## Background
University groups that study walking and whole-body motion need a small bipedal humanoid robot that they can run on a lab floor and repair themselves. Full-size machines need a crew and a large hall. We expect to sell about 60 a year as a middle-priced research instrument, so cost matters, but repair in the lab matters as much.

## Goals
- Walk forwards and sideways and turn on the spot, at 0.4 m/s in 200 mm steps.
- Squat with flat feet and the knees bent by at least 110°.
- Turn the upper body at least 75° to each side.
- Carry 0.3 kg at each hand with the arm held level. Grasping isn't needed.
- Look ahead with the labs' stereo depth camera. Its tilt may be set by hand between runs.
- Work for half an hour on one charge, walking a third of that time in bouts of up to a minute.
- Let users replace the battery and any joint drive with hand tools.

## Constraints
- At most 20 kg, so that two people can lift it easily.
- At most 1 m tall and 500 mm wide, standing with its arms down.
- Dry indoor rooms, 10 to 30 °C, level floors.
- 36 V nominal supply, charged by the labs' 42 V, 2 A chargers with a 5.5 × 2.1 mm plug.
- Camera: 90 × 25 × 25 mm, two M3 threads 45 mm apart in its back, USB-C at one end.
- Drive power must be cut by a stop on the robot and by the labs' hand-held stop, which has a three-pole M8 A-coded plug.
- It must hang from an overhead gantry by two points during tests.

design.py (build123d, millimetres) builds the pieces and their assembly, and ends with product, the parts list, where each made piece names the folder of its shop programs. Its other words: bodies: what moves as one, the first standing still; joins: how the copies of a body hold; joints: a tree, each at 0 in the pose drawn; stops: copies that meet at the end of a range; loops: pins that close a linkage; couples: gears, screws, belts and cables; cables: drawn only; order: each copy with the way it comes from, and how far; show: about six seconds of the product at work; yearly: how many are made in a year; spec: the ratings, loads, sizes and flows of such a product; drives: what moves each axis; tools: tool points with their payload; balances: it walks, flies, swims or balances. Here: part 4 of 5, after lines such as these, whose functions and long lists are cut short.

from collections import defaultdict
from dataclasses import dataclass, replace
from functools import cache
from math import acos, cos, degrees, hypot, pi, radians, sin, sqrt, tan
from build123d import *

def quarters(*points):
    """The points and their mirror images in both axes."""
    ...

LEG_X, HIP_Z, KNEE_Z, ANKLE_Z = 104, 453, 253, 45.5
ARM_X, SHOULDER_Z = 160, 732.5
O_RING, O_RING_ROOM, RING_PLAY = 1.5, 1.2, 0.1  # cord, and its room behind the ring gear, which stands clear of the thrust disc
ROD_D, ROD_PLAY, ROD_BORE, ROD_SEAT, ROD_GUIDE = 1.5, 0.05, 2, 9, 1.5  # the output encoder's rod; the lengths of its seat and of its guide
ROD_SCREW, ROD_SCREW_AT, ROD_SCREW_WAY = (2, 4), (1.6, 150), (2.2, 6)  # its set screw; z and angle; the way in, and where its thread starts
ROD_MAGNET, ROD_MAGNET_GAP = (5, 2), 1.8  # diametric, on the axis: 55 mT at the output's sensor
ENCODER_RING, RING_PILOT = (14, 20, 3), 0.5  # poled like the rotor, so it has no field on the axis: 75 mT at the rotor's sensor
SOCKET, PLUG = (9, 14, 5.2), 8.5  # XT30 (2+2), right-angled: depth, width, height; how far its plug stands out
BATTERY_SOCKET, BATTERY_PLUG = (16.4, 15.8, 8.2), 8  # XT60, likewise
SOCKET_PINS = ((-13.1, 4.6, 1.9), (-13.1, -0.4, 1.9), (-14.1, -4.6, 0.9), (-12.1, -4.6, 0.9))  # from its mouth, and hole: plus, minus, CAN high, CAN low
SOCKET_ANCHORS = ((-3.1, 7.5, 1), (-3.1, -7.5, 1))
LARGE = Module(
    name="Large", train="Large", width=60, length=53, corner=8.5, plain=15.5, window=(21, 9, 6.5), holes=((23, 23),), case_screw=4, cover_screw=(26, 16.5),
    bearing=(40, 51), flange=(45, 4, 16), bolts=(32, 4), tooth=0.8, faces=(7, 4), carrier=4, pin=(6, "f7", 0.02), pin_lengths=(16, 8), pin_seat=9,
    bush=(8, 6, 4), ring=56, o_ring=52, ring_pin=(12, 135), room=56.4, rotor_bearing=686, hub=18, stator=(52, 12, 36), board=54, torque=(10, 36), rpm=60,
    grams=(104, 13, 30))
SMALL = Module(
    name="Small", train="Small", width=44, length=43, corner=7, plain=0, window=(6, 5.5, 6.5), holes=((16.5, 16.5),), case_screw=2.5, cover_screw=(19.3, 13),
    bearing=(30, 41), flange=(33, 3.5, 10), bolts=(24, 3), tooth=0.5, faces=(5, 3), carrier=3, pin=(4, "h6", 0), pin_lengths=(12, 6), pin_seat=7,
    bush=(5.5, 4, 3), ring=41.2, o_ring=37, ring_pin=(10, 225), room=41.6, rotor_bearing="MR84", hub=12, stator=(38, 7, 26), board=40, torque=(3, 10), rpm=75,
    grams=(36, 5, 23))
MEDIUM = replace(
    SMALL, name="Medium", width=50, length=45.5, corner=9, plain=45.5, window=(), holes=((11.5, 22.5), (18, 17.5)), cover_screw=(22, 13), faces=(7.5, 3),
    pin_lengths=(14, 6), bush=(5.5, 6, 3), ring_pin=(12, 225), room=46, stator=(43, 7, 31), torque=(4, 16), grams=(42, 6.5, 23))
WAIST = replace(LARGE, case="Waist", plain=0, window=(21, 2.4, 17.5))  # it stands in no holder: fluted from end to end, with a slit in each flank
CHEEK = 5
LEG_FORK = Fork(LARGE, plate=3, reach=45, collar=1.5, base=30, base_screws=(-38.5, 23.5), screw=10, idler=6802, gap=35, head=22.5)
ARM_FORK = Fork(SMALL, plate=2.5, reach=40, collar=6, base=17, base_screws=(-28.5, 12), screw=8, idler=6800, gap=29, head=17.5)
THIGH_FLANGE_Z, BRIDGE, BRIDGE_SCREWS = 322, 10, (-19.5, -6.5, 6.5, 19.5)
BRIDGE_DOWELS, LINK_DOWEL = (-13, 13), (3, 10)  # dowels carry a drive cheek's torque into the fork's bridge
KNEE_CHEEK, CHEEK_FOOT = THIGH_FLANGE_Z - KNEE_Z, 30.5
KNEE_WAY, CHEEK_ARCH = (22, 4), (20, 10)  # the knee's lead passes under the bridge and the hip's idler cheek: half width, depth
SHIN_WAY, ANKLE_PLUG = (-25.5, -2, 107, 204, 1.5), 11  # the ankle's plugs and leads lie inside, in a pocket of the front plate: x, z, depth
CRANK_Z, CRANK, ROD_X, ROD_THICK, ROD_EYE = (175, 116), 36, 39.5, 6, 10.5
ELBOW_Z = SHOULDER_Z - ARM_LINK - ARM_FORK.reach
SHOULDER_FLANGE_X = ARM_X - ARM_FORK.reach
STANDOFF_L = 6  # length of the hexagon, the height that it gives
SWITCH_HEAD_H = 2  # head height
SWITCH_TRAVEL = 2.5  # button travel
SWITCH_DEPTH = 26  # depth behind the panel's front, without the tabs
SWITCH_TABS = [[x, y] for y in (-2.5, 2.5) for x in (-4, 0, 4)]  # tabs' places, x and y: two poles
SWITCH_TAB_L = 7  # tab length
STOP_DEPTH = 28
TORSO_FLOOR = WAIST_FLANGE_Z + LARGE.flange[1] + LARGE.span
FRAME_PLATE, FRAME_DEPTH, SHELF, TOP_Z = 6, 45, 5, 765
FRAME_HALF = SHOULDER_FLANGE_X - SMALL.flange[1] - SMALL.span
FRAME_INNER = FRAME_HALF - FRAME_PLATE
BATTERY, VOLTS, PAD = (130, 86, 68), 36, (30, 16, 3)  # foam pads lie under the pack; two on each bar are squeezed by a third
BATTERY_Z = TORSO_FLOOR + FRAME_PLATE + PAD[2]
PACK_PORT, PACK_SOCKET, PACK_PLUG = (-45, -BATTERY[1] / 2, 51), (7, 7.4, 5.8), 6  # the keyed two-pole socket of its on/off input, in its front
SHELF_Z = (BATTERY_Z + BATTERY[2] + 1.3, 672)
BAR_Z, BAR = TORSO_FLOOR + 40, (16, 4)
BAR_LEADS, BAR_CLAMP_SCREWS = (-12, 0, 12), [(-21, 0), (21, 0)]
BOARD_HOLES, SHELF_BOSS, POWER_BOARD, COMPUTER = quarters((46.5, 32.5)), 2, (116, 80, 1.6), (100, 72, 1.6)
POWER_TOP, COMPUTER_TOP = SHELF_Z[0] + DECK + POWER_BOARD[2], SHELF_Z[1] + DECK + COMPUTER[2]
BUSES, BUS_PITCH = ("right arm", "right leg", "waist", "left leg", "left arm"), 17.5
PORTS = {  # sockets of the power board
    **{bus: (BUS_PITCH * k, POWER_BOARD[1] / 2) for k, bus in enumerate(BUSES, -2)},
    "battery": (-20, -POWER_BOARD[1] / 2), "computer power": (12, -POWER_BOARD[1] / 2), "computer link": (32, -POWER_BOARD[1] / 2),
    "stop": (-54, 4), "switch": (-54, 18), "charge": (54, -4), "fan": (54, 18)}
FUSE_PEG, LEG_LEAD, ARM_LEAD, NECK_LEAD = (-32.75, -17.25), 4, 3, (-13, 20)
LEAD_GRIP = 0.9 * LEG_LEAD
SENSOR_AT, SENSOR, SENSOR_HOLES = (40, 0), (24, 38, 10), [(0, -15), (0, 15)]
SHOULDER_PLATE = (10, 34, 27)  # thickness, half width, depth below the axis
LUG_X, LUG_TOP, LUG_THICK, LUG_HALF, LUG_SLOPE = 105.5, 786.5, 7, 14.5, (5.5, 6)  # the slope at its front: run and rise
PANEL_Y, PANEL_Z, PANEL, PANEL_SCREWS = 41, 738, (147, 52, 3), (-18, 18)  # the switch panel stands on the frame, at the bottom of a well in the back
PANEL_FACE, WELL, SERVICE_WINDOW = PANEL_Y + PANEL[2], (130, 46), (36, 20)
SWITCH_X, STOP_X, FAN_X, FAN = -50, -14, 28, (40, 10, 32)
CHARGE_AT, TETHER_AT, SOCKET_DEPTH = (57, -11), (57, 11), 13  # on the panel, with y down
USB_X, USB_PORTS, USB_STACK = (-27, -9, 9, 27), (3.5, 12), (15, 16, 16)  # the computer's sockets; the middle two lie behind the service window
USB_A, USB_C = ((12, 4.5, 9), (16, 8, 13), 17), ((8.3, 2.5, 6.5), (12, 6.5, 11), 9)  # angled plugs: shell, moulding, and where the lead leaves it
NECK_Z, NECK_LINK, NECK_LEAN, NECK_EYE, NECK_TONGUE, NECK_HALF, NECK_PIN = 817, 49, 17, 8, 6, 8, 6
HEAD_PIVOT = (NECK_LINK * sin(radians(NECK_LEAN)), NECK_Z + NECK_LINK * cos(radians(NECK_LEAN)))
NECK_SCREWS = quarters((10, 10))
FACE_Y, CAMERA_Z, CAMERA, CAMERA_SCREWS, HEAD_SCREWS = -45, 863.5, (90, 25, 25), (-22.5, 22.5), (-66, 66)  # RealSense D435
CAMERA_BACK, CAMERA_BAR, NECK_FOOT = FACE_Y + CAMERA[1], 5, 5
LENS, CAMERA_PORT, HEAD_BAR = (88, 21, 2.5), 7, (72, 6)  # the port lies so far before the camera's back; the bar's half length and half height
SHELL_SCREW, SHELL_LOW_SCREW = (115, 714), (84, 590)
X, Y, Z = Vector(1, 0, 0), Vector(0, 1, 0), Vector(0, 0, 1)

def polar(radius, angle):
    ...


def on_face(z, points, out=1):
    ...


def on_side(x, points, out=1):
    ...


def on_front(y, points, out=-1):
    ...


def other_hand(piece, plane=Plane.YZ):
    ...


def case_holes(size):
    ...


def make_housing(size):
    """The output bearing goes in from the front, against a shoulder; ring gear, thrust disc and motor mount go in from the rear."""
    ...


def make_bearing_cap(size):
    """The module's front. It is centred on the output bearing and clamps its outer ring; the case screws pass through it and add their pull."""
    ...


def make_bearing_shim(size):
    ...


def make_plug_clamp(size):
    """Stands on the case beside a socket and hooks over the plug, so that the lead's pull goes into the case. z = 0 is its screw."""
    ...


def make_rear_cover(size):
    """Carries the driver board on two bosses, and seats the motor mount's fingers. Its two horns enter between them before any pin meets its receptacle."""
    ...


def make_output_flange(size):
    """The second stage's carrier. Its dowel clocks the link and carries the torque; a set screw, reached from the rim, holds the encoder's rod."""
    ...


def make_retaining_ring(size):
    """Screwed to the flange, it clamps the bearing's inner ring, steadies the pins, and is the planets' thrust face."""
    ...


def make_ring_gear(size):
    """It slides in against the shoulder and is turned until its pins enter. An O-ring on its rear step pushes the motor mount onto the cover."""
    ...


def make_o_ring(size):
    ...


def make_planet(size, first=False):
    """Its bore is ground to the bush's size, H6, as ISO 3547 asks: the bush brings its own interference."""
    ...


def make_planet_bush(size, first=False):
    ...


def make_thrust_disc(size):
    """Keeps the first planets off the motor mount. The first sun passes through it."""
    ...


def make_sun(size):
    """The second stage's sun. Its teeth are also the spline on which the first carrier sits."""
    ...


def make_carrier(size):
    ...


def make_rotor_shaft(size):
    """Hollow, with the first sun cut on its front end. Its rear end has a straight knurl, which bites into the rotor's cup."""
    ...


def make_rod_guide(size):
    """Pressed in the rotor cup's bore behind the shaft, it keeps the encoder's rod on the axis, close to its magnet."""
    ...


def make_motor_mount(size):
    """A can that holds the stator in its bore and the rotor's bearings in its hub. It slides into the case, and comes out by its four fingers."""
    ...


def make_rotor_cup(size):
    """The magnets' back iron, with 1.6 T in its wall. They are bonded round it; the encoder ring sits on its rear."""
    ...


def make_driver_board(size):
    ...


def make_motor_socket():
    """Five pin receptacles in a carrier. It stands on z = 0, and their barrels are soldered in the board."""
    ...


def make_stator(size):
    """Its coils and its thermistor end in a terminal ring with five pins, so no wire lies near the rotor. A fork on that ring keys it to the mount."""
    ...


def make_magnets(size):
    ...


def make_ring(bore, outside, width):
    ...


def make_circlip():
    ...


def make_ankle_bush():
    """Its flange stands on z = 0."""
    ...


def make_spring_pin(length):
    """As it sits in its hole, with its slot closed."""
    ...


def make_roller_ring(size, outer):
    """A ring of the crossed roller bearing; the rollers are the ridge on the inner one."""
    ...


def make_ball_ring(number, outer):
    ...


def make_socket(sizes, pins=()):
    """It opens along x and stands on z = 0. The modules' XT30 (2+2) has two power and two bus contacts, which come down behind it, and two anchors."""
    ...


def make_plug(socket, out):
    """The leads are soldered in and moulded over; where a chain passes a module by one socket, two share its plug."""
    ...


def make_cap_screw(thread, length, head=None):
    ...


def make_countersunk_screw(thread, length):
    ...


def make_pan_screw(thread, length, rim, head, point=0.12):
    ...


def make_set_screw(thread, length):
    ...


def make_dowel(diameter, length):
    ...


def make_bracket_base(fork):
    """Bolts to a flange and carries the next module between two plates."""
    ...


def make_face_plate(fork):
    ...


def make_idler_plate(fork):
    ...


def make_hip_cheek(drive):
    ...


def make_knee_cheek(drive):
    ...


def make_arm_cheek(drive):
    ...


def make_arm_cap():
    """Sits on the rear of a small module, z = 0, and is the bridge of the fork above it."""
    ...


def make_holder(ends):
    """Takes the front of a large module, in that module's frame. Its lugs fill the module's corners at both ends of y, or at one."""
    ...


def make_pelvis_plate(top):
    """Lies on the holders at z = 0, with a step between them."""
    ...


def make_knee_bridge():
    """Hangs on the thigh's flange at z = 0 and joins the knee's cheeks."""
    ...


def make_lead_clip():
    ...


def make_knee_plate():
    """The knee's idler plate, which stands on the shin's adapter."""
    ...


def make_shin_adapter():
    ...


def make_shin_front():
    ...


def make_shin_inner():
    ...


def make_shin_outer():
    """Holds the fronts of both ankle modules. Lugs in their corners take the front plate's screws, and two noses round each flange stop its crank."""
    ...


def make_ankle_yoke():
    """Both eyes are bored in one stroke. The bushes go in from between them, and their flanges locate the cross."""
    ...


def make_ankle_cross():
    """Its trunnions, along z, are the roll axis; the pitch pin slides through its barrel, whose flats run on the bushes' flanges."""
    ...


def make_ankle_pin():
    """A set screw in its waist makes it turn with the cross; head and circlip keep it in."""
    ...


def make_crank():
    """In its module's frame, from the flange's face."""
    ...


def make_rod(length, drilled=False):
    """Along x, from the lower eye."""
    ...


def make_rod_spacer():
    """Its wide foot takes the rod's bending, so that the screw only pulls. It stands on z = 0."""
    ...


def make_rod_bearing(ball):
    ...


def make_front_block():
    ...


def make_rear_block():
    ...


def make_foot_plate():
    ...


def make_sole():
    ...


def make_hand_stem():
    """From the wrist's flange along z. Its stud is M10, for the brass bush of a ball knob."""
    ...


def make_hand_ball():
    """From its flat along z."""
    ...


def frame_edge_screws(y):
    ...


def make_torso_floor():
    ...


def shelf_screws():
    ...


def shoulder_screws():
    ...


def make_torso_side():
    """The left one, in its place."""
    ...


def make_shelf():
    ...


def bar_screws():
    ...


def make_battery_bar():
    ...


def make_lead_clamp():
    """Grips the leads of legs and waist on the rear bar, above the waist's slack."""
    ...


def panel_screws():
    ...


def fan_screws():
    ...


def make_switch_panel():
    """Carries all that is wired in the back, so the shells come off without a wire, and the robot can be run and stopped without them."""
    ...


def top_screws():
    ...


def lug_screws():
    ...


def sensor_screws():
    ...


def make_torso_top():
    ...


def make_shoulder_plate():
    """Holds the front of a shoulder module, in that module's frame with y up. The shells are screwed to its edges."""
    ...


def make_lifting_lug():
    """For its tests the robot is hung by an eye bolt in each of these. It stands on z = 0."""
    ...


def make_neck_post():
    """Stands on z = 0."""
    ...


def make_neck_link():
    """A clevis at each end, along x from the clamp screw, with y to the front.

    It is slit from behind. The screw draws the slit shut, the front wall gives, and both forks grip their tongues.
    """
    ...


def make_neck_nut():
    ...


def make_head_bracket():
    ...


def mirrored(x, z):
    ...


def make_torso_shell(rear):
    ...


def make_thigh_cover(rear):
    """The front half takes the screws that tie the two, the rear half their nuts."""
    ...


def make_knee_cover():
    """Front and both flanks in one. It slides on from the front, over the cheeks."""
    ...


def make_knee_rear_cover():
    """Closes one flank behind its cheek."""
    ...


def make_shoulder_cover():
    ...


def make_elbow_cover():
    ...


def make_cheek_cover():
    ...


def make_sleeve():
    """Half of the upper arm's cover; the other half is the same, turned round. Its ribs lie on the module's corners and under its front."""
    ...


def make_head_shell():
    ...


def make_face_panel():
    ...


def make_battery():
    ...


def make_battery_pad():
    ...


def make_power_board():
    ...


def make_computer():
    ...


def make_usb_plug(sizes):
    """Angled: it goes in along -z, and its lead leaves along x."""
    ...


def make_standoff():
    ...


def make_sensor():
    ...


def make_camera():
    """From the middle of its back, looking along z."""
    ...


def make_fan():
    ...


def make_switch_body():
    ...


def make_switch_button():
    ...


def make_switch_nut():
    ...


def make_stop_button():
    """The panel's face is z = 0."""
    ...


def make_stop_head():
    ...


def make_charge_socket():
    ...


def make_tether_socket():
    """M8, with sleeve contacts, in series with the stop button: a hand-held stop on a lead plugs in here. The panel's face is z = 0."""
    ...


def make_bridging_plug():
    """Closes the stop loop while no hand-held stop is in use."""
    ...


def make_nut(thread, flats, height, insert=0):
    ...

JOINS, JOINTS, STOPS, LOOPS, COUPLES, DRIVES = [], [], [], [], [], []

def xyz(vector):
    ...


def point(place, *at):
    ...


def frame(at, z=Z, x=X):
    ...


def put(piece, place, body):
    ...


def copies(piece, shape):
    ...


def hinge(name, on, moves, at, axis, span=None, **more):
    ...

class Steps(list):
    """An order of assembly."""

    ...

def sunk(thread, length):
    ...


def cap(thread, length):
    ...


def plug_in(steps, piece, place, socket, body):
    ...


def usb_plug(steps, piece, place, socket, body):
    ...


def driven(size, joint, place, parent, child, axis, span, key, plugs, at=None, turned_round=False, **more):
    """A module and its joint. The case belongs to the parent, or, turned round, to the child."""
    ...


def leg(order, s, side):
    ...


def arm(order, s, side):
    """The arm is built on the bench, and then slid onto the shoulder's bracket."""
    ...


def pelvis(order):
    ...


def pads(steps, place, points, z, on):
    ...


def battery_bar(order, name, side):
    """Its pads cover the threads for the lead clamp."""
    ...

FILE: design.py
def battery(order, supply, inlet):
    """The pack is charged in place. It comes out forward, once the front shell and the front bar are off and its two plugs are pulled."""
    rear = battery_bar(order, "rear bar", 1)
    order.fit("Lead clamp", rear * Pos(0, 0, BAR[1]), "torso", Y, 10)
    order.screws(cap(3, 8), rear, on_face(BAR[1] + LEG_LEAD + 1, BAR_CLAMP_SCREWS), "torso")
    pack = order.fit("Battery", Pos(0, 0, BATTERY_Z), "torso", -Y, 100)
    battery_bar(order, "front bar", -1)
    plug_in(order, "Battery plug", supply, inlet, "torso")
    plug_in(order, "Pack switch plug", frame(Vector(PACK_PORT) + Z * BATTERY_Z, Z, -Y), pack, "torso")


def torso_frame(order):
    floor, top, supply, steps = Pos(0, 0, TORSO_FLOOR), Pos(0, 0, TOP_Z), frame((*PORTS["battery"], POWER_TOP), Z, -Y), Steps()
    steps.fit("Torso floor", floor, "torso")
    for s, side in SIDES:
        place, plate = frame((s * (SHOULDER_FLANGE_X - SMALL.flange[1]), 0, SHOULDER_Z), s * X, Y), Rot(0, 0, 90 - 90 * s)
        flank = driven(SMALL, f"{side} shoulder pitch", place, "torso", f"{side} shoulder", X, (-150, 150), -Y, [(Y, -Z)], (s * ARM_X, 0, SHOULDER_Z))
        flank.fit("Torso side", plate, "torso", -s * X, 10)
        flank.screws(sunk(2.5, 12), plate, on_side(FRAME_INNER, shoulder_screws(), -1), "torso")
        flank.fit("Shoulder plate", frame(place.position, s * X, s * Y), "torso", s * X, 15)
        flank.screws(sunk(2.5, 10), place, on_face(SMALL.flange[1] - 1, case_holes(SMALL)), "torso")
        steps.group(f"{side} flank", flank, Z, 20)
    steps.screws(sunk(3, 12), floor, on_face(0, frame_edge_screws(35) + bar_screws(), -1), "torso")
    order.group("torso frame", steps, Z, 20)
    order.screws(sunk(4, 14), floor, on_face(FRAME_PLATE, case_holes(LARGE)), "torso")
    pads(order, floor, quarters((20, LARGE.holes[0][1])), FRAME_PLATE, "Torso floor-1")  # over the screws' heads
    for piece, z, thick in (("Power board", SHELF_Z[0], POWER_BOARD[2]), ("Computer", SHELF_Z[1], COMPUTER[2])):
        steps, deck = Steps(), Pos(0, 0, z + SHELF + SHELF_BOSS)
        steps.fit("Shelf", Pos(0, 0, z), "torso")
        steps.add([put("Standoff", deck * Pos(*at), "torso") for at in BOARD_HOLES], Z, 8)
        board = steps.fit(piece, deck * Pos(0, 0, STANDOFF_L), "torso", Z, 10)
        places = [frame((*PORTS[bus], POWER_TOP), Z, Y) for bus in BUSES if piece == "Power board"]
        sockets = [steps.fit("Module socket", place, "torso", Z, 10) for place in places]
        JOINS.extend([socket, board, "solder"] for socket in sockets)
        for place, socket in zip(places, sockets):
            plug_in(steps, "Module plug", place, socket, "torso")
        if places:
            JOINS.append([inlet := steps.fit("Battery socket", supply, "torso", Z, 10), board, "solder"])
        else:
            for x, z in ((USB_X[0], USB_PORTS[1]), *((USB_X[-1], z) for z in USB_PORTS)):
                usb_plug(steps, "USB plug", frame((x, COMPUTER[1] / 2, COMPUTER_TOP + z), Y, x * X), board, "torso")
        steps.screws("Pan screw M3x5", deck, on_face(STANDOFF_L + thick, BOARD_HOLES), "torso")
        order.group(piece, steps, -Y, 100)
    order.screws(sunk(3, 12), Pos(), on_side(FRAME_HALF, shelf_screws()) + on_side(-FRAME_HALF, shelf_screws(), -1), "torso")
    battery(order, supply, inlet)
    steps = Steps()
    steps.fit("Torso top", top, "torso")
    steps.add([put("Lifting lug", top * Pos(s * LUG_X, 0, SHELF), "torso") for s, _ in SIDES], Z, 10)
    steps.screws(sunk(4, 12), top, on_face(0, lug_screws(), -1), "torso")
    steps.fit("Inertial sensor", top * Pos(*SENSOR_AT, SHELF), "torso", Z, 10)
    steps.screws("Pan screw M3x6", top, on_face(SHELF + 2, sensor_screws()), "torso")
    steps.fit("Neck post", top * Pos(0, 0, SHELF), "torso", Z, 10)
    steps.screws(sunk(3, 10), top, on_face(0, NECK_SCREWS, -1), "torso")
    order.group("torso top", steps, Z, 20)
    order.screws(sunk(3, 12), top, on_face(SHELF, top_screws()), "torso")


def switch_panel(order):
    panel, steps = frame((0, PANEL_Y, PANEL_Z), Y), Steps()
    steps.fit("Switch panel", panel, "torso")
    stop, switch, charge, tether = (panel * Pos(*at, PANEL[2]) for at in ((STOP_X, 0), (SWITCH_X, 0), CHARGE_AT, TETHER_AT))
    behind = frame((0, 0, -PANEL[2]), -Z)
    steps.add([put("Stop button", stop, "torso"), put("Stop button head", stop, "torso")], Y, 40)  # its head goes in by 4 and latches
    steps.fit("Panel nut M16", stop * behind, "torso", -Y, 40)
    steps.add([put("Main switch", switch, "torso"), put("Main switch button", switch, "switch button")], Y, 40)
    steps.fit("Main switch nut", switch, "torso", -Y, 40)
    JOINTS.append({"name": "main switch", "type": "slide", "on": "torso", "moves": "switch button", "at": point(switch, 0, 0, SWITCH_HEAD_H), "axis": xyz(-Y),
                   "range": [0, SWITCH_TRAVEL]})
    for piece, place in (("Charge socket", charge), ("Tether socket", tether)):
        steps.fit(piece, place, "torso", Y, 40)
        steps.fit("Panel nut M8", place * behind, "torso", -Y, 40)
    steps.fit("Bridging plug", tether, "torso", Y, 10)
    steps.fit("Fan", panel * frame((FAN_X, 0, 0), -Z), "torso", -Y, 15)
    steps.add([put("Nut M3", panel * frame((x, y, -FAN[1]), -Z), "torso") for x, y in fan_screws()], -Y, 10)
    steps.screws(cap(3, 16), panel, on_face(PANEL[2], fan_screws()), "torso")
    order.group("switch panel", steps, Y, 50)
    order.screws(sunk(3, 10), panel, on_face(PANEL[2], panel_screws()), "torso")


def torso_shells(order):
    order.fit("Rear shell", Pos(), "torso", Y, 90)
    order.fit("Front shell", Pos(), "torso", -Y, 90)
    order.screws(cap(3, 10), Pos(), [p for k in (1, -1) for p in on_front(k * (SHOULDER_PLATE[1] + 3), mirrored(*SHELL_SCREW), k)], "torso")
    order.screws("Tapping screw 2.9x13", Pos(), on_front(4, mirrored(*SHELL_LOW_SCREW), 1), "torso")

def head(order):
    low, high = Vector(0, 0, NECK_Z), Vector(0, *HEAD_PIVOT)
    hinge("neck", "torso", "neck", low, X, (-62, 56), holds_by=["Neck link-1", "Neck post-1"])
    hinge("head tilt", "neck", "head", high, X, (-63, 18), holds_by=["Neck link-1", "Head bracket-1"])
    link, steps = frame((low + high) / 2, X, high - low), Steps()
    carrier = steps.fit("Head bracket", Pos(), "head")
    steps.fit("Neck link", link, "neck", (low - high).normalized(), 25)
    JOINS.append([steps.fit("Neck pin", frame(high - X * NECK_HALF, X, Y), "head", X, 20), carrier, "press"])
    camera = steps.fit("Camera", frame((0, CAMERA_BACK, CAMERA_Z), -Y), "head", -Y, 10)
    usb_plug(steps, "Camera plug", frame((-CAMERA[0] / 2, CAMERA_BACK - CAMERA_PORT, CAMERA_Z), -X, Z), camera, "head")
    steps.screws(cap(3, 8), Pos(), on_front(CAMERA_BACK + CAMERA_BAR, [(x, CAMERA_Z) for x in CAMERA_SCREWS], 1), "head")
    order.group("camera", steps, (high - low).normalized(), 25)
    JOINS.append([order.fit("Neck pin", frame(low - X * NECK_HALF, X, Y), "torso", X, 20), "Neck post-1", "press"])
    order.fit("Neck nut", link * Pos(0, 0, NECK_HALF), "neck", X, 10)
    order.screws(sunk(4, 25), link, on_face(-NECK_HALF, [(0, 0)], -1), "neck")
    order.fit("Face", Pos(), "head", -Y, 30)
    order.fit("Head shell", Pos(), "head", Y, 100)
    order.screws("Tapping screw 2.9x16", Pos(), on_front(CAMERA_BACK + CAMERA_BAR + 3, [(x, CAMERA_Z) for x in HEAD_SCREWS], 1), "head")


SIDES = ((1, "left"), (-1, "right"))
ORDER = Steps()
pelvis(ORDER)
for pair in SIDES:
    leg(ORDER, *pair)
torso_frame(ORDER)
switch_panel(ORDER)
for pair in SIDES:
    arm(ORDER, *pair)
torso_shells(ORDER)
head(ORDER)


# ---------------------------------------------------------------- leads, sleeved where they pass a joint

def lead(d, *legs, finish="black rubber", free=None):
    """A cable along corners, given body by body; each corner is rounded as widely as its neighbours leave room for.

    free: the body to which it hangs across in one free bow.
    """
    stops = [(body, Vector(p)) for body, *points in legs for p in points]
    runs = [b - a for (_, a), (_, b) in zip(stops, stops[1:])]
    wants = [0, *(tan(radians(u.get_angle(v)) / 2) for u, v in zip(runs, runs[1:])), 0]
    through = [[stops[0][0], xyz(stops[0][1]), xyz(runs[0].normalized())]]
    for k, (body, corner) in enumerate(stops[1:-1], 1):
        radius = min(5 * d, *(runs[j].length / (wants[j] + wants[j + 1]) for j in (k - 1, k)))
        for run, side in ((runs[k - 1].normalized(), -1), (runs[k].normalized(), 1)):
            at = corner + run * side * radius * wants[k]
            if (at - Vector(through[-1][1])).length > 1:
                through.append([body, xyz(at), xyz(run)])
    if (stops[-1][1] - Vector(through[-1][1])).length < 1:
        through.pop()
    if free:
        first = [body for body, *_ in through].index(free)
        del through[first - 1:first + 1]
    return {"d": d, "finish": finish, "through": [*through, [stops[-1][0], xyz(stops[-1][1]), xyz(runs[-1].normalized())]]}


def moved(origin, s, *legs):
    """Corners counted from an origin, with x outward on side s."""
    return [(body, *(Vector(origin) + Vector(s * x, y, z) for x, y, z in points)) for body, *points in legs]


def port(name, out=0):
    """A socket on the power board, or a point so far out of it."""
    x, y = PORTS[name]
    return Vector(x, y + out * y / abs(y), POWER_TOP + SOCKET[2] / 2)


def bus_lead(name, up):
    """The first two corners of a lead that leaves its angled plug upward (1) or downward (-1)."""
    return [port(name, PLUG - 2) + Z * up * height for height in (SOCKET[2] / 2, 12)]


def clamped(x):
    """Down through the clamp on the rear bar."""
    return [(x, FRAME_DEPTH + BAR[1] + LEAD_GRIP / 2, BAR_Z + dz) for dz in (22, -17)]


def leg_leads(s, side):
    """Each has slack for the whole range of the joints that it passes: a bow behind the waist, a loop under the pelvis, a bow in the thigh, a loop over the knee.

    None lies behind the shin, which closes on the thigh in a squat.
    """
    hip, thigh, lower, shin = (f"{side} {part}" for part in ("hip", "thigh", "lower thigh", "shin"))
    centre, knee, bus = (s * LEG_X, 0, HIP_Z), (s * LEG_X, 0, KNEE_Z), f"{side} leg"
    cheek, roof, front = LEG_FORK.gap + CHEEK + LEG_LEAD / 2, KNEE_CHEEK - BRIDGE + KNEE_WAY[1] - LEG_LEAD / 2, -27.4
    high, low = (z - KNEE_Z for z in CRANK_Z)
    return [
        lead(LEG_LEAD, ("torso", *bus_lead(bus, -1), *clamped(s * BAR_LEADS[-1]), (s * 10.5, 48, 548), (s * 9, 39, 531)),
             ("pelvis", (s * 9 - 50, 42 + 3 * s, 506), (s * 5.3, 55, 480), (s * 5.3, 50, 452.8), (s * 5.3, 34, 452.8))),
        lead(LEG_LEAD, ("pelvis", (s * 5.3, 34, 448.4), (s * 5.3, 48, 448.4), (s * 8, 44, 414), (s * 50, 40, 414)),
             *moved(centre, s, (hip, (-50, 46, 0), (-50, 46, 34), (-32, 22, 36), (-18, 22, 32.3), (-7, 22, 32.3)))),
        lead(LEG_LEAD, *moved(centre, s, (hip, (7, 22, -32.3), (24, 22, -32.3), (30, 0, -44)),
            (thigh, (8, -24, -50), (-14, -8, -54), (6, 12, -56), (32.3, 2, -58), (32.3, 0, -75.1)))),
        lead(LEG_LEAD, *moved(centre, s, (thigh, (-32.3, 0, -75.1), (-32.3, 0, -56), (-10, 8, -44), (-1, 30, -42), (0, cheek + 3, -42), (0, cheek, -62),
                                          (0, cheek, -81), (14, cheek, -97), (0, cheek, -113))),
             *moved(knee, s, (lower, (0, cheek, roof), (0, -36.5, roof), (0, -36.5, 37)), (shin, (2.5, 33, 38), (-22.5, 33, 32.3), (-22.5, 7, 32.3))), free=shin),
        lead(LEG_LEAD, *moved(knee, s, (shin, (-19.3, 0, -32.3), (-5, 0, -32.3), (-6, -12, -48), (-6, front, -56), (-6, front, high + 2.5),
                                        (-19.2, front, high + 2.5)))),
        lead(LEG_LEAD, *moved(knee, s, (shin, (-19.2, front, high - 2.5), (-6, front, high - 2.5), (-6, front, low), (-19.2, front, low))))]


def arm_leads(s, side):
    shoulder, upper, elbow, fore = (f"{side} {part}" for part in ("shoulder", "upper arm", "elbow", "forearm"))
    top, bend, bus = (s * ARM_X, 0, SHOULDER_Z), (s * ARM_X, 0, ELBOW_Z), f"{side} arm"
    coil = [(0.45 * k - 39, *polar(29, 125 + 45 * k)) for k in range(8)]  # one loose turn round the shoulder's collar
    behind = 2 - ARM_FORK.gap  # each fork's lead runs round the idler's stub, behind the cheek, and winds or unwinds there
    wrap = [(x, behind, z) for x, z in (polar(19, 45 * k) for k in range(6))]
    elbow_wrap = [(behind, *polar(18, 45 * k)) for k in range(-1, 6)]
    return [
        lead(ARM_LEAD, ("torso", *bus_lead(bus, 1), (s * 50, 54, 680), (s * 76.1, 46, 705), (s * 76.1, 44, SHOULDER_Z), (s * 76.1, 27, SHOULDER_Z))),
        lead(ARM_LEAD, *moved(top, s, ("torso", (-83.4, 25.3, 7), (-83.4, 25.3, 20), (-76, 15, 27), (-55, 9, 27), (-40.5, 0, 27), *coil[:4]),
                              (shoulder, *coil[4:], (-30, -17.6, 25.3), (-7, -17.6, 25.3)))),
        lead(ARM_LEAD, *moved(top, s, (shoulder, (7, -18, -25.5), (19, -21, -26.5), (21.5, -27, -17), *wrap[:4]),
                              (upper, *wrap[4:], (-4, behind, -17), (0, -33, -26), (0, -31.5, -38), (0, -26, -47.1)))),
        lead(ARM_LEAD, *moved(top, 1, (upper, (0, 25.3, -52.1), (-4, 28, -70), (0, 29, -90), (18, 25, -102))),
             *moved(bend, 1, (elbow, (21, 26, 12), (4, 26, 0), (-15.6, 25.3, 0)))),
        lead(ARM_LEAD, *moved(bend, 1, (elbow, (-17.5, -25.5, -7), (-22, -26.5, -17), (-27.5, -18.5, -20.5), (-26.5, 0, -20.5), *elbow_wrap[:5]),
                              (fore, *elbow_wrap[5:], (-27.5, -4, -16.5), (-32.5, 1, -23), (-31.5, 0, -38), (-26, 0, -47.1))))]


def panel_wire(terminal, turn, lane, end, colour):
    """From a terminal behind the switch panel forward to y = turn, then down a lane to its end."""
    x, _, z = terminal
    return lead(1.3, ("torso", terminal, (x, turn, z), (lane[0], turn, z - 14), (*lane, 706), *end), finish=colour)


def behind_socket(at, k):
    """A terminal of the charge socket or the tether's."""
    return at[0] + 1.8 * k, PANEL_FACE - SOCKET_DEPTH, PANEL_Z - at[1]


def stop_terminal(k):
    return STOP_X + 4.4 * k, PANEL_FACE - STOP_DEPTH, PANEL_Z


def panel_wires(k, colour):
    """One wire of each pair; k is -1 or 1. The stop loop goes out to the button, and comes back from the tether's socket."""
    pin = lambda name: (PORTS[name][0], PORTS[name][1] + 1.25 * k)
    to_board = lambda name, terminal, turn: panel_wire(terminal, turn, pin(name), [(*pin(name), POWER_TOP + 7)], colour)
    tab, (tab_x, tab_z) = PANEL_FACE - SWITCH_DEPTH - SWITCH_TAB_L, SWITCH_TABS[-1]
    fan = FAN_X + 14, PANEL_Y - FAN[1] / 2 + 1.25 * k
    x, y, z = Vector(PACK_PORT) + Vector(1.25 * k, -PACK_PLUG, BATTERY_Z + PACK_SOCKET[2] / 2)
    return [
        to_board("stop", stop_terminal(k) if k < 0 else behind_socket(TETHER_AT, k), -8 + 1.5 * k),
        to_board("switch", (SWITCH_X + tab_x * k, tab, PANEL_Z - tab_z), -2.5 + k),
        to_board("charge", behind_socket(CHARGE_AT, k), -12 + k),
        lead(1.1, ("torso", *((*fan, PANEL_Z - FAN[0] / 2 - drop) for drop in (0, 6)), (*pin("fan"), 700), (*pin("fan"), POWER_TOP + 7)), finish=colour),
        panel_wire((SWITCH_X + tab_x * k, tab, PANEL_Z + tab_z), -20, (x, y), [(x - 22, y - 4, 662), (x, y - 9, z + 14), (x, y - 9, z), (x, y, z)], colour)]


def torso_leads():
    pack, plug = -BATTERY[1] / 2, Vector(*PORTS["battery"], POWER_TOP + BATTERY_SOCKET[2] / 2) - Y * BATTERY_PLUG
    edge, neck, (low, high) = COMPUTER[1] / 2, USB_X[-1] + USB_A[2], (COMPUTER_TOP + z for z in USB_PORTS)
    usb, camera = edge + USB_A[1][2] - 5, (5 - CAMERA[0] / 2 - USB_C[1][2], CAMERA_BACK - CAMERA_PORT)
    return [
        lead(LEG_LEAD, ("torso", *bus_lead("waist", -1), *clamped(0), (0, 49, 543.7), (0, 34, 543.7))),
        *(lead(3.5, ("torso", (plug.X + x, pack, 612), (plug.X + x, -59, 612), plug + X * x - Y * 11, plug + X * x), finish=colour)
          for x, colour in ((-3.6, "red rubber"), (3.6, "black rubber"))),
        lead(3, ("torso", port("computer power"), port("computer power", 14), (PORTS["computer power"][0], -54, COMPUTER_TOP + 2),
                 (PORTS["computer power"][0], -edge, COMPUTER_TOP + 2))),
        lead(3, ("torso", port("computer link"), port("computer link", 16), (60, -52, low), (60, usb, low), (neck, usb, low))),
        lead(3, ("torso", (SENSOR_AT[0] + SENSOR[0] / 2, 0, TOP_Z + 11), (66, 0, TOP_Z + 11), (60, -40, TOP_Z + 11), (60, -40, high), (60, usb, high),
                 (neck, usb, high))),
        lead(3, ("head", (*camera, CAMERA_Z + USB_C[2]), (*camera, CAMERA_Z + 19), (-40, 0, CAMERA_Z + 19), (-14, 8, CAMERA_Z - 4), (-14, 14, 846)),
             ("neck", (-24, 44, 834), (-22, 42, 810)),
             ("torso", (*NECK_LEAD, 804), (*NECK_LEAD, 782), (-32, 10, 778), (-32, 12, 714), (-60, 26, high + 4), (-60, usb, high), (-neck, usb, high))),
        lead(1.3, ("torso", stop_terminal(1), Vector(stop_terminal(1)) - Y * 9, Vector(behind_socket(TETHER_AT, -1)) - Y * 24, behind_socket(TETHER_AT, -1)),
             finish="red rubber"),
        *panel_wires(-1, "red rubber"), *panel_wires(1, "black rubber")]


CABLES = [cable for pair in SIDES for cable in leg_leads(*pair) + arm_leads(*pair)] + torso_leads()

if __name__ == "__main__":
    assembly = Compound(children=[
        *copies("Large housing", make_housing(LARGE)),  # Large housing
        *copies("Waist housing", make_housing(WAIST)),  # Waist housing
        *copies("Large bearing cap", make_bearing_cap(LARGE)),  # Large bearing cap
        *copies("Large rear cover", make_rear_cover(LARGE)),  # Large rear cover
        *copies("Large plug clamp", make_plug_clamp(LARGE)),  # Large plug clamp
        *copies("Large rotor cup", make_rotor_cup(LARGE)),  # Large rotor cup
        *copies("Large stator", make_stator(LARGE)),  # Large stator
        *copies("Large rotor magnets", make_magnets(LARGE)),  # Large rotor magnets
        *copies("Large motor mount", make_motor_mount(LARGE)),  # Large motor mount
        *copies("Large ring gear", make_ring_gear(LARGE)),  # Large ring gear
        *copies("Large planet", make_planet(LARGE)),  # Large planet
        *copies("Large sun", make_sun(LARGE)),  # Large sun
        *copies("Large output pin", make_dowel(LARGE.pin_d, LARGE.pin_lengths[0])),  # Large output pin
        *copies("Large encoder rod", make_dowel(ROD_D, LARGE.rod_length)),  # Large encoder rod
        *copies("Large output flange", make_output_flange(LARGE)),  # Large output flange
        *copies("Large retaining ring", make_retaining_ring(LARGE)),  # Large retaining ring
        *copies("Large carrier", make_carrier(LARGE)),  # Large carrier
        *copies("Large rotor shaft", make_rotor_shaft(LARGE)),  # Large rotor shaft
        *copies("Large thrust disc", make_thrust_disc(LARGE)),  # Large thrust disc
        *copies("Large bearing shim", make_bearing_shim(LARGE)),  # Large bearing shim
        *copies("Large O-ring", make_o_ring(LARGE)),  # Large O-ring
        *copies("Large rod guide", make_rod_guide(LARGE)),  # Large rod guide
        *copies("Large driver board", make_driver_board(LARGE)),  # Large driver board
        *copies("Large first planet", make_planet(LARGE, first=True)),  # Large first planet
        *copies("Large carrier pin", make_dowel(LARGE.pin_d, LARGE.pin_lengths[1])),  # Large carrier pin
        *copies("Large output bearing outer ring", make_roller_ring(LARGE, outer=True)),  # Large output bearing outer ring
        *copies("Large output bearing inner ring", make_roller_ring(LARGE, outer=False)),  # Large output bearing inner ring
        *copies("Medium housing", make_housing(MEDIUM)),  # Medium housing
        *copies("Medium bearing cap", make_bearing_cap(MEDIUM)),  # Medium bearing cap
        *copies("Medium rear cover", make_rear_cover(MEDIUM)),  # Medium rear cover
        *copies("Medium rotor cup", make_rotor_cup(MEDIUM)),  # Medium rotor cup
        *copies("Medium stator", make_stator(MEDIUM)),  # Medium stator
        *copies("Medium rotor magnets", make_magnets(MEDIUM)),  # Medium rotor magnets
        *copies("Medium motor mount", make_motor_mount(MEDIUM)),  # Medium motor mount
        *copies("Medium ring gear", make_ring_gear(MEDIUM)),  # Medium ring gear
        *copies("Medium planet", make_planet(MEDIUM)),  # Medium planet
        *copies("Medium sun", make_sun(MEDIUM)),  # Medium sun
        *copies("Medium output pin", make_dowel(MEDIUM.pin_d, MEDIUM.pin_lengths[0])),  # Medium output pin
        *copies("Medium encoder rod", make_dowel(ROD_D, MEDIUM.rod_length)),  # Medium encoder rod
        *copies("Small housing", make_housing(SMALL)),  # Small housing
        *copies("Small bearing cap", make_bearing_cap(SMALL)),  # Small bearing cap
        *copies("Small rear cover", make_rear_cover(SMALL)),  # Small rear cover
        *copies("Small plug clamp", make_plug_clamp(SMALL)),  # Small plug clamp
        *copies("Small rotor cup", make_rotor_cup(SMALL)),  # Small rotor cup
        *copies("Small stator", make_stator(SMALL)),  # Small stator
        *copies("Small rotor magnets", make_magnets(SMALL)),  # Small rotor magnets
        *copies("Small motor mount", make_motor_mount(SMALL)),  # Small motor mount
        *copies("Small ring gear", make_ring_gear(SMALL)),  # Small ring gear
        *copies("Small planet", make_planet(SMALL)),  # Small planet
        *copies("Small sun", make_sun(SMALL)),  # Small sun
        *copies("Small output pin", make_dowel(SMALL.pin_d, SMALL.pin_lengths[0])),  # Small output pin
        *copies("Small encoder rod", make_dowel(ROD_D, SMALL.rod_length)),  # Small encoder rod
        *copies("Small output flange", make_output_flange(SMALL)),  # Small output flange
        *copies("Small retaining ring", make_retaining_ring(SMALL)),  # Small retaining ring
        *copies("Small carrier", make_carrier(SMALL)),  # Small carrier
        *copies("Small rotor shaft", make_rotor_shaft(SMALL)),  # Small rotor shaft
        *copies("Small thrust disc", make_thrust_disc(SMALL)),  # Small thrust disc
        *copies("Small bearing shim", make_bearing_shim(SMALL)),  # Small bearing shim
        *copies("Small O-ring", make_o_ring(SMALL)),  # Small O-ring
        *copies("Small rod guide", make_rod_guide(SMALL)),  # Small rod guide
        *copies("Small driver board", make_driver_board(SMALL)),  # Small driver board
        *copies("Small first planet", make_planet(SMALL, first=True)),  # Small first planet
        *copies("Small carrier pin", make_dowel(SMALL.pin_d, SMALL.pin_lengths[1])),  # Small carrier pin
        *copies("Small output bearing outer ring", make_roller_ring(SMALL, outer=True)),  # Small output bearing outer ring
        *copies("Small output bearing inner ring", make_roller_ring(SMALL, outer=False)),  # Small output bearing inner ring
        *copies("Planet bush 6x6", make_planet_bush(LARGE)),  # Planet bush 6x6
        *copies("Planet bush 6x4", make_planet_bush(LARGE, first=True)),  # Planet bush 6x4
        *copies("Planet bush 4x6", make_planet_bush(MEDIUM)),  # Planet bush 4x6
        *copies("Planet bush 4x4", make_planet_bush(SMALL)),  # Planet bush 4x4
        *copies("Planet bush 4x3", make_planet_bush(SMALL, first=True)),  # Planet bush 4x3
        *copies("Encoder ring magnet", make_ring(*ENCODER_RING)),  # Encoder ring magnet
        *copies("Encoder rod magnet", make_ring(ROD_D + ROD_PLAY, *ROD_MAGNET)),  # Encoder rod magnet
        *copies("Motor socket", make_motor_socket()),  # Motor socket
        *copies("Dowel 3x6", make_dowel(3, 6)),  # Dowel 3x6
        *copies("Dowel 3x10", make_dowel(*LINK_DOWEL)),  # Dowel 3x10
        *copies("Dowel 4x8", make_dowel(4, 8)),  # Dowel 4x8
        *copies("Spring pin 2.5x10", make_spring_pin(10)),  # Spring pin 2.5x10
        *copies("Spring pin 2.5x12", make_spring_pin(12)),  # Spring pin 2.5x12
        *copies("Module socket", make_socket(SOCKET, SOCKET_PINS + SOCKET_ANCHORS)),  # Module socket
        *copies("Bearing MR84 outer ring", make_ball_ring("MR84", outer=True)),  # Bearing MR84 outer ring
        *copies("Bearing MR84 inner ring", make_ball_ring("MR84", outer=False)),  # Bearing MR84 inner ring
        *copies("Bearing 686 outer ring", make_ball_ring(686, outer=True)),  # Bearing 686 outer ring
        *copies("Bearing 686 inner ring", make_ball_ring(686, outer=False)),  # Bearing 686 inner ring
        *copies("Bearing 688 outer ring", make_ball_ring(688, outer=True)),  # Bearing 688 outer ring
        *copies("Bearing 688 inner ring", make_ball_ring(688, outer=False)),  # Bearing 688 inner ring
        *copies("Bearing 6800 outer ring", make_ball_ring(6800, outer=True)),  # Bearing 6800 outer ring
        *copies("Bearing 6800 inner ring", make_ball_ring(6800, outer=False)),  # Bearing 6800 inner ring
        *copies("Bearing 6802 outer ring", make_ball_ring(6802, outer=True)),  # Bearing 6802 outer ring
        *copies("Bearing 6802 inner ring", make_ball_ring(6802, outer=False)),  # Bearing 6802 inner ring
        *copies("Pelvis top plate", make_pelvis_plate(top=True)),  # Pelvis top plate
        *copies("Pelvis bottom plate", make_pelvis_plate(top=False)),  # Pelvis bottom plate
        *copies("Module holder", make_holder(ends=2)),  # Module holder
        *copies("Knee holder", make_holder(ends=1)),  # Knee holder
        *copies("Hip bracket base", make_bracket_base(LEG_FORK)),  # Hip bracket base
        *copies("Hip face plate", make_face_plate(LEG_FORK)),  # Hip face plate
        *copies("Hip idler plate", make_idler_plate(LEG_FORK)),  # Hip idler plate
        *copies("Hip drive cheek", make_hip_cheek(drive=True)),  # Hip drive cheek
        *copies("Hip idler cheek", make_hip_cheek(drive=False)),  # Hip idler cheek
        *copies("Knee bridge", make_knee_bridge()),  # Knee bridge
        *copies("Knee drive cheek", make_knee_cheek(drive=True)),  # Knee drive cheek
        *copies("Knee idler cheek", make_knee_cheek(drive=False)),  # Knee idler cheek
        *copies("Knee plate", make_knee_plate()),  # Knee plate
        *copies("Left shin adapter", make_shin_adapter()),  # Left shin adapter
        *copies("Right shin adapter", other_hand(make_shin_adapter())),  # Right shin adapter
        *copies("Left shin front plate", make_shin_front()),  # Left shin front plate
        *copies("Right shin front plate", other_hand(make_shin_front())),  # Right shin front plate
        *copies("Left shin inner plate", make_shin_inner()),  # Left shin inner plate
        *copies("Right shin inner plate", other_hand(make_shin_inner())),  # Right shin inner plate
        *copies("Left shin outer plate", make_shin_outer()),  # Left shin outer plate
        *copies("Right shin outer plate", other_hand(make_shin_outer())),  # Right shin outer plate
        *copies("Left ankle yoke", make_ankle_yoke()),  # Left ankle yoke
        *copies("Right ankle yoke", other_hand(make_ankle_yoke())),  # Right ankle yoke
        *copies("Left front block", make_front_block()),  # Left front block
        *copies("Right front block", other_hand(make_front_block())),  # Right front block
        *copies("Left rear block", make_rear_block()),  # Left rear block
        *copies("Right rear block", other_hand(make_rear_block())),  # Right rear block
        *copies("Ankle cross", make_ankle_cross()),  # Ankle cross
        *copies("Ankle pin", make_ankle_pin()),  # Ankle pin
        *copies("Crank", make_crank()),  # Crank
        *copies("Long rod", make_rod(CRANK_Z[0] - ANKLE_Z)),  # Long rod
        *copies("Short rod", make_rod(CRANK_Z[1] - ANKLE_Z, drilled=True)),  # Short rod
        *copies("Foot plate", make_foot_plate()),  # Foot plate
        *copies("Sole", make_sole()),  # Sole
        *copies("Arm bracket base", make_bracket_base(ARM_FORK)),  # Arm bracket base
        *copies("Arm face plate", make_face_plate(ARM_FORK)),  # Arm face plate
        *copies("Arm idler plate", make_idler_plate(ARM_FORK)),  # Arm idler plate
        *copies("Arm drive cheek", make_arm_cheek(drive=True)),  # Arm drive cheek
        *copies("Arm idler cheek", make_arm_cheek(drive=False)),  # Arm idler cheek
        *copies("Arm cap", make_arm_cap()),  # Arm cap
        *copies("Hand stem", make_hand_stem()),  # Hand stem
        *copies("Torso floor", make_torso_floor()),  # Torso floor
        *copies("Torso side", make_torso_side()),  # Torso side
        *copies("Torso top", make_torso_top()),  # Torso top
        *copies("Shelf", make_shelf()),  # Shelf
        *copies("Battery bar", make_battery_bar()),  # Battery bar
        *copies("Switch panel", make_switch_panel()),  # Switch panel
        *copies("Shoulder plate", make_shoulder_plate()),  # Shoulder plate
        *copies("Head bracket", make_head_bracket()),  # Head bracket
        *copies("Lifting lug", make_lifting_lug()),  # Lifting lug
        *copies("Neck post", make_neck_post()),  # Neck post
        *copies("Neck link", make_neck_link()),  # Neck link
        *copies("Neck nut", make_neck_nut()),  # Neck nut
        *copies("Front shell", make_torso_shell(rear=False)),  # Front shell
        *copies("Rear shell", make_torso_shell(rear=True)),  # Rear shell
        *copies("Left thigh front cover", make_thigh_cover(rear=False)),  # Left thigh front cover
        *copies("Left thigh rear cover", make_thigh_cover(rear=True)),  # Left thigh rear cover
        *copies("Right thigh front cover", other_hand(make_thigh_cover(rear=False))),  # Right thigh front cover
        *copies("Right thigh rear cover", other_hand(make_thigh_cover(rear=True))),  # Right thigh rear cover
        *copies("Knee cover", make_knee_cover()),  # Knee cover
        *copies("Knee rear cover", make_knee_rear_cover()),  # Knee rear cover
        *copies("Knee rear cover mirrored", other_hand(make_knee_rear_cover())),  # Knee rear cover mirrored
        *copies("Shoulder cover", make_shoulder_cover()),  # Shoulder cover
        *copies("Elbow cover", make_elbow_cover()),  # Elbow cover
        *copies("Cheek cover", make_cheek_cover()),  # Cheek cover
        *copies("Arm sleeve", make_sleeve()),  # Arm sleeve
        *copies("Face", make_face_panel()),  # Face
        *copies("Lead clamp", make_lead_clamp()),  # Lead clamp
        *copies("Lead clip", make_lead_clip()),  # Lead clip
        *copies("Head shell", make_head_shell()),  # Head shell
        *copies("Power board", make_power_board()),  # Power board
        *copies("Battery socket", make_socket(BATTERY_SOCKET)),  # Battery socket
        *copies("Battery plug", make_plug(BATTERY_SOCKET, BATTERY_PLUG)),  # Battery plug
        *copies("Battery pad", make_battery_pad()),  # Battery pad
        *copies("Circlip", make_circlip()),  # Circlip
        *copies("Lock nut M3", make_nut(3, 5.5, 2.4, insert=1.6)),  # Lock nut M3
        *copies("Module plug", make_plug(SOCKET, PLUG)),  # Module plug
        *copies("Ankle plug", make_plug(SOCKET, ANKLE_PLUG)),  # Ankle plug
        *copies("Pack switch plug", make_plug(PACK_SOCKET, PACK_PLUG)),  # Pack switch plug
        *copies("Rod bearing ring", make_rod_bearing(ball=False)),  # Rod bearing ring
        *copies("Rod bearing ball", make_rod_bearing(ball=True)),  # Rod bearing ball
        *copies("Rod spacer", make_rod_spacer()),  # Rod spacer
        *copies("Low head screw M5x16", make_cap_screw(5, 16, head=3.5)),  # Low head screw M5x16
        *copies("Low head screw M5x25", make_cap_screw(5, 25, head=3.5)),  # Low head screw M5x25
        *copies("Hand ball", make_hand_ball()),  # Hand ball
        *copies("Neck pin", make_dowel(NECK_PIN, 2 * NECK_HALF)),  # Neck pin
        *copies("Nut M3", make_nut(3, 5.5, 2.4)),  # Nut M3
        *copies("Standoff", make_standoff()),  # Standoff
        *copies("Battery", make_battery()),  # Battery
        *copies("Computer", make_computer()),  # Computer
        *copies("Inertial sensor", make_sensor()),  # Inertial sensor
        *copies("Camera", make_camera()),  # Camera
        *copies("USB plug", make_usb_plug(USB_A)),  # USB plug
        *copies("Camera plug", make_usb_plug(USB_C)),  # Camera plug
        *copies("Fan", make_fan()),  # Fan
        *copies("Stop button", make_stop_button()),  # Stop button
        *copies("Stop button head", make_stop_head()),  # Stop button head
        *copies("Main switch", make_switch_body()),  # Main switch
        *copies("Main switch button", make_switch_button()),  # Main switch button
        *copies("Main switch nut", make_switch_nut()),  # Main switch nut

        *copies("Ankle bush", make_ankle_bush()),  # Ankle bush
        *copies("Set screw M4x6", make_set_screw(4, 6)),  # Set screw M4x6
        *copies("Set screw M2x4", make_set_screw(*ROD_SCREW)),  # Set screw M2x4
        *copies("Charge socket", make_charge_socket()),  # Charge socket
        *copies("Tether socket", make_tether_socket()),  # Tether socket
        *copies("Bridging plug", make_bridging_plug()),  # Bridging plug
        *copies("Panel nut M16", make_nut(16, 19, 2.5)),  # Panel nut M16
        *copies("Panel nut M8", make_nut(8, 13, 4)),  # Panel nut M8
        *copies("Cap screw M2x8", make_cap_screw(2, 8)),  # Cap screw M2x8
        *copies("Cap screw M2.5x6", make_cap_screw(2.5, 6)),  # Cap screw M2.5x6
        *copies("Cap screw M3x8", make_cap_screw(3, 8)),  # Cap screw M3x8
        *copies("Cap screw M3x10", make_cap_screw(3, 10)),  # Cap screw M3x10
        *copies("Cap screw M3x14", make_cap_screw(3, 14)),  # Cap screw M3x14
        *copies("Cap screw M3x16", make_cap_screw(3, 16)),  # Cap screw M3x16
        *copies("Cap screw M4x12", make_cap_screw(4, 12)),  # Cap screw M4x12
        *copies("Cap screw M4x16", make_cap_screw(4, 16)),  # Cap screw M4x16
        *copies("Countersunk screw M2x6", make_countersunk_screw(2, 6)),  # Countersunk screw M2x6
        *copies("Countersunk screw M2x10", make_countersunk_screw(2, 10)),  # Countersunk screw M2x10
        *copies("Countersunk screw M2.5x6", make_countersunk_screw(2.5, 6)),  # Countersunk screw M2.5x6
        *copies("Countersunk screw M2.5x8", make_countersunk_screw(2.5, 8)),  # Countersunk screw M2.5x8
        *copies("Countersunk screw M2.5x10", make_countersunk_screw(2.5, 10)),  # Countersunk screw M2.5x10
        *copies("Countersunk screw M2.5x12", make_countersunk_screw(2.5, 12)),  # Countersunk screw M2.5x12
        *copies("Countersunk screw M3x10", make_countersunk_screw(3, 10)),  # Countersunk screw M3x10
        *copies("Countersunk screw M3x12", make_countersunk_screw(3, 12)),  # Countersunk screw M3x12
        *copies("Countersunk screw M3x14", make_countersunk_screw(3, 14)),  # Countersunk screw M3x14
        *copies("Countersunk screw M3x25", make_countersunk_screw(3, 25)),  # Countersunk screw M3x25
        *copies("Countersunk screw M4x10", make_countersunk_screw(4, 10)),  # Countersunk screw M4x10
        *copies("Countersunk screw M4x12", make_countersunk_screw(4, 12)),  # Countersunk screw M4x12
        *copies("Countersunk screw M4x14", make_countersunk_screw(4, 14)),  # Countersunk screw M4x14
        *copies("Countersunk screw M4x16", make_countersunk_screw(4, 16)),  # Countersunk screw M4x16
        *copies("Countersunk screw M4x25", make_countersunk_screw(4, 25)),  # Countersunk screw M4x25
        *copies("Pan screw M2x6", make_pan_screw(2, 6, 4, 1.6)),  # Pan screw M2x6
        *copies("Pan screw M3x5", make_pan_screw(3, 5, 5.6, 2.4)),  # Pan screw M3x5
        *copies("Pan screw M3x6", make_pan_screw(3, 6, 5.6, 2.4)),  # Pan screw M3x6
        *copies("Tapping screw 2.2x9.5", make_pan_screw(2.2, 9.5, 4.2, 1.83, point=0.8)),  # Tapping screw 2.2x9.5
        *copies("Tapping screw 2.9x13", make_pan_screw(2.9, 13, 5.5, 2.41, point=0.8)),  # Tapping screw 2.9x13
        *copies("Tapping screw 2.9x16", make_pan_screw(2.9, 16, 5.5, 2.41, point=0.8)),  # Tapping screw 2.9x16
    ])

ALUMINIUM, STRONG, NYLON, ACETAL = "aluminium 6061-T6", "aluminium 7075-T6", "PA12", "acetal (POM)"
MILD, ALLOY, GEAR, SPRING = "free-cutting steel 11SMnPb30", "alloy steel 42CrMo4", "case-hardening steel 16MnCr5", "spring steel"
CLEAR, BLACK, SMOKE, DARK = "aluminium", "black anodised aluminium", "#6b6762 anodised aluminium", "#353535 paint"


def made(name, material, finish, **more):
    return {name: {"folder": name.lower().replace(" ", "_"), "material": material, "finish": finish, **more}}


def bought(name, what, **more):
    return {name: {"bought": what, **more}}


def motor(size, rated, peak):
    what = f"frameless inner-rotor motor {size.stator[0]} x {size.stator[1]}, {VOLTS} V, {rated} N m, peak {peak} N m, with thermistor and keyed terminal ring"
    return {**bought(f"{size.name} stator", what, material="copper on laminated steel", finish="copper", grams=size.grams[0]),
            **bought(f"{size.name} rotor magnets", what, material="neodymium", finish="nickel", grams=size.grams[1])}


def bush(bore, outside, length, grams):
    return bought(f"Planet bush {bore}x{length}", f"wrapped composite bush {bore} x {outside} x {length}, ISO 3547",
                  material="steel strip with sintered bronze and PTFE lining", finish="tin-plated steel", grams=grams)


def planet_pin(name, size, first, grams):
    return bought(name, f"hardened and ground pin {size.pin[0]} {size.pin[1]} x {size.pin_lengths[first]}, 60 HRC", material="hardened steel",
                  finish="ground steel", grams=grams)


def encoder_rod(size, grams):
    return bought(f"{size.name} encoder rod", f"ground rod {ROD_D}, non-magnetic, cut to {size.rod_length:.1f}", material="stainless steel 316",
                  finish="stainless steel", grams=grams)


def thread(male, diameter, pitch, start, end):
    return {"male": male, "d": diameter, "pitch": pitch, "from": [0, 0, start], "to": [0, 0, end]}


def stride(lifted, other, turn):
    return {
        f"{lifted} hip pitch": -42, f"{lifted} knee": 70, f"{lifted} ankle pitch": -20, f"{lifted} hip roll": 8, f"{lifted} thigh yaw": 18,
        f"{lifted} ankle roll": -8, f"{other} shoulder pitch": -35, f"{other} elbow": 65, "waist": turn}


FIRST_STEP = {**stride("left", "right", 14), "left shoulder roll": 20, "right shoulder roll": 20, "left shoulder pitch": 25}
GREETING = {"right shoulder roll": 70, "right arm yaw": -70, "right elbow": 85, "right wrist": -30}
SECOND_STEP = {**stride("right", "left", -14), "left arm yaw": -25, "left wrist": 45, "right elbow": 35, "right wrist": 30}
SHOW = [
    {"move": FIRST_STEP, "seconds": 0.8},
    {"move": {**dict.fromkeys(stride("left", "right", 0), 0), **GREETING}, "seconds": 0.8},
    {"move": SECOND_STEP, "seconds": 0.8},
    {"move": dict.fromkeys({**FIRST_STEP, **GREETING, **SECOND_STEP}, 0), "seconds": 0.8}]

product = {
    "name": "Small bipedal research humanoid",
    "yearly": 60,
    "pieces": {
        **made("Large housing", ALUMINIUM, CLEAR),
        **made("Waist housing", ALUMINIUM, CLEAR),
        **made("Large bearing cap", ALUMINIUM, CLEAR),
        **made("Large rear cover", ALUMINIUM, BLACK),
        **made("Large plug clamp", NYLON, DARK),
        **made("Large rotor cup", MILD, "zinc steel"),
        **made("Large output flange", STRONG, "dark grey anodised aluminium"),
        **made("Large ring gear", ALLOY, "#8a847e steel"),
        **made("Large planet", GEAR, "steel"),
        **made("Large sun", GEAR, "steel"),
        **made("Large first planet", GEAR, "steel"),
        **made("Large carrier", STRONG, "dark grey anodised aluminium"),
        **made("Large retaining ring", ALLOY, "steel"),
        **made("Large thrust disc", SPRING, "steel"),
        **made("Large bearing shim", SPRING, "steel"),
        **made("Large rod guide", ACETAL, "white plastic"),
        **made("Large rotor shaft", GEAR, "steel"),
        **made("Large motor mount", ALUMINIUM, "aluminium"),
        **made("Large driver board", "FR4", "green"),
        **made("Medium housing", ALUMINIUM, CLEAR),
        **made("Medium bearing cap", ALUMINIUM, CLEAR),
        **made("Medium rear cover", ALUMINIUM, CLEAR),
        **made("Medium rotor cup", MILD, "zinc steel"),
        **made("Medium ring gear", ALLOY, "#8a847e steel"),
        **made("Medium planet", GEAR, "steel"),
        **made("Medium sun", GEAR, "steel"),
        **made("Medium motor mount", ALUMINIUM, "aluminium"),
        **made("Small housing", ALUMINIUM, CLEAR),
        **made("Small bearing cap", ALUMINIUM, CLEAR),
        **made("Small rear cover", ALUMINIUM, CLEAR),
        **made("Small plug clamp", NYLON, DARK),
        **made("Small rotor cup", MILD, "zinc steel"),
        **made("Small output flange", STRONG, CLEAR),
        **made("Small ring gear", ALLOY, "#8a847e steel"),
        **made("Small planet", GEAR, "steel"),
        **made("Small sun", GEAR, "steel"),
        **made("Small first planet", GEAR, "steel"),
        **made("Small carrier", STRONG, "dark grey anodised aluminium"),
        **made("Small retaining ring", ALLOY, "steel"),
        **made("Small thrust disc", SPRING, "steel"),
        **made("Small bearing shim", SPRING, "steel"),
        **made("Small rod guide", ACETAL, "white plastic"),
        **made("Small rotor shaft", GEAR, "steel"),
        **made("Small motor mount", ALUMINIUM, "aluminium"),
        **made("Small driver board", "FR4", "green"),
        **made("Pelvis top plate", ALUMINIUM, CLEAR),
        **made("Pelvis bottom plate", ALUMINIUM, CLEAR),
        **made("Module holder", ALUMINIUM, CLEAR),
        **made("Knee holder", ALUMINIUM, CLEAR),
        **made("Hip bracket base", ALUMINIUM, CLEAR),
        **made("Hip face plate", ALUMINIUM, CLEAR),
        **made("Hip idler plate", ALUMINIUM, CLEAR),
        **made("Hip drive cheek", ALUMINIUM, BLACK),
        **made("Hip idler cheek", ALUMINIUM, BLACK),
        **made("Knee bridge", ALUMINIUM, BLACK),
        **made("Knee drive cheek", ALUMINIUM, BLACK),
        **made("Knee idler cheek", ALUMINIUM, BLACK),
        **made("Knee plate", ALUMINIUM, CLEAR),
        **made("Left shin adapter", ALUMINIUM, CLEAR),
        **made("Right shin adapter", ALUMINIUM, CLEAR),
        **made("Left shin front plate", ALUMINIUM, CLEAR),
        **made("Right shin front plate", ALUMINIUM, CLEAR),
        **made("Left shin inner plate", ALUMINIUM, CLEAR),
        **made("Right shin inner plate", ALUMINIUM, CLEAR),
        **made("Left shin outer plate", ALUMINIUM, CLEAR),
        **made("Right shin outer plate", ALUMINIUM, CLEAR),
        **made("Left ankle yoke", ALUMINIUM, CLEAR),
        **made("Right ankle yoke", ALUMINIUM, CLEAR),
        **made("Left front block", ALUMINIUM, CLEAR),
        **made("Right front block", ALUMINIUM, CLEAR),
        **made("Left rear block", ALUMINIUM, CLEAR),
        **made("Right rear block", ALUMINIUM, CLEAR),
        **made("Ankle cross", ALLOY, "zinc steel"),
        **made("Ankle pin", ALLOY, "blackened steel"),
        **made("Crank", STRONG, CLEAR),
        **made("Rod spacer", ALLOY, "zinc steel"),
        **made("Long rod", STRONG, CLEAR),
        **made("Short rod", STRONG, CLEAR),
        **made("Foot plate", ALUMINIUM, CLEAR),
        **made("Sole", "rubber NR", "black rubber"),
        **made("Arm bracket base", ALUMINIUM, CLEAR),
        **made("Arm face plate", ALUMINIUM, CLEAR),
        **made("Arm idler plate", ALUMINIUM, CLEAR),
        **made("Arm drive cheek", ALUMINIUM, CLEAR),
        **made("Arm idler cheek", ALUMINIUM, CLEAR),
        **made("Arm cap", ALUMINIUM, CLEAR),
        **made("Hand stem", ALUMINIUM, CLEAR),
        **made("Torso floor", ALUMINIUM, CLEAR),
        **made("Torso side", ALUMINIUM, CLEAR),
        **made("Torso top", ALUMINIUM, CLEAR),
        **made("Shelf", ALUMINIUM, CLEAR),
        **made("Battery bar", ALUMINIUM, CLEAR),
        **made("Switch panel", ALUMINIUM, BLACK),
        **made("Shoulder plate", ALUMINIUM, BLACK),
        **made("Head bracket", ALUMINIUM, CLEAR),
        **made("Lifting lug", ALUMINIUM, BLACK),
        **made("Neck post", ALUMINIUM, SMOKE),
        **made("Neck link", STRONG, SMOKE),
        **made("Neck nut", ALUMINIUM, SMOKE),
        **made("Front shell", NYLON, DARK),
        **made("Rear shell", NYLON, DARK),
        **made("Left thigh front cover", NYLON, DARK),
        **made("Left thigh rear cover", NYLON, DARK),
        **made("Right thigh front cover", NYLON, DARK),
        **made("Right thigh rear cover", NYLON, DARK),
        **made("Knee cover", NYLON, DARK),
        **made("Knee rear cover", NYLON, DARK),
        **made("Knee rear cover mirrored", NYLON, DARK),
        **made("Shoulder cover", NYLON, DARK),
        **made("Elbow cover", NYLON, DARK),
        **made("Cheek cover", NYLON, DARK),
        **made("Arm sleeve", NYLON, DARK),
        **made("Face", NYLON, DARK),
        **made("Lead clamp", NYLON, DARK),
        **made("Lead clip", NYLON, DARK),
        **made("Head shell", NYLON, "#d2d4d6 paint"),
        **made("Power board", "FR4", "green"),
        **motor(LARGE, 0.35, 1.15),
        **motor(MEDIUM, 0.14, 0.52),
        **motor(SMALL, 0.1, 0.32),
        **bought("Large output bearing outer ring", "crossed roller bearing 40 x 51 x 5, sealed", material="bearing steel", finish="ground steel",
                 grams=LARGE.grams[2] / 2),
        **bought("Large output bearing inner ring", "crossed roller bearing 40 x 51 x 5, sealed", material="bearing steel", finish="ground steel",
                 grams=LARGE.grams[2] / 2),
        **planet_pin("Large output pin", LARGE, first=False, grams=3.5),
        **planet_pin("Large carrier pin", LARGE, first=True, grams=1.7),
        **planet_pin("Medium output pin", MEDIUM, first=False, grams=1.4),
        **bought("Small output bearing outer ring", "crossed roller bearing 30 x 41 x 5, sealed", material="bearing steel", finish="ground steel",
                 grams=SMALL.grams[2] / 2),
        **bought("Small output bearing inner ring", "crossed roller bearing 30 x 41 x 5, sealed", material="bearing steel", finish="ground steel",
                 grams=SMALL.grams[2] / 2),
        **planet_pin("Small output pin", SMALL, first=False, grams=1.2),
        **planet_pin("Small carrier pin", SMALL, first=True, grams=0.6),
        **bush(6, 8, 6, 1),
        **bush(6, 8, 4, 0.7),
        **bush(4, 5.5, 6, 0.5),
        **bush(4, 5.5, 4, 0.35),
        **bush(4, 5.5, 3, 0.25),
        **encoder_rod(LARGE, 0.66),
        **encoder_rod(MEDIUM, 0.57),
        **encoder_rod(SMALL, 0.54),
        **bought("Large O-ring", f"ORING {LARGE.o_ring}x{O_RING}", material="rubber NBR"),
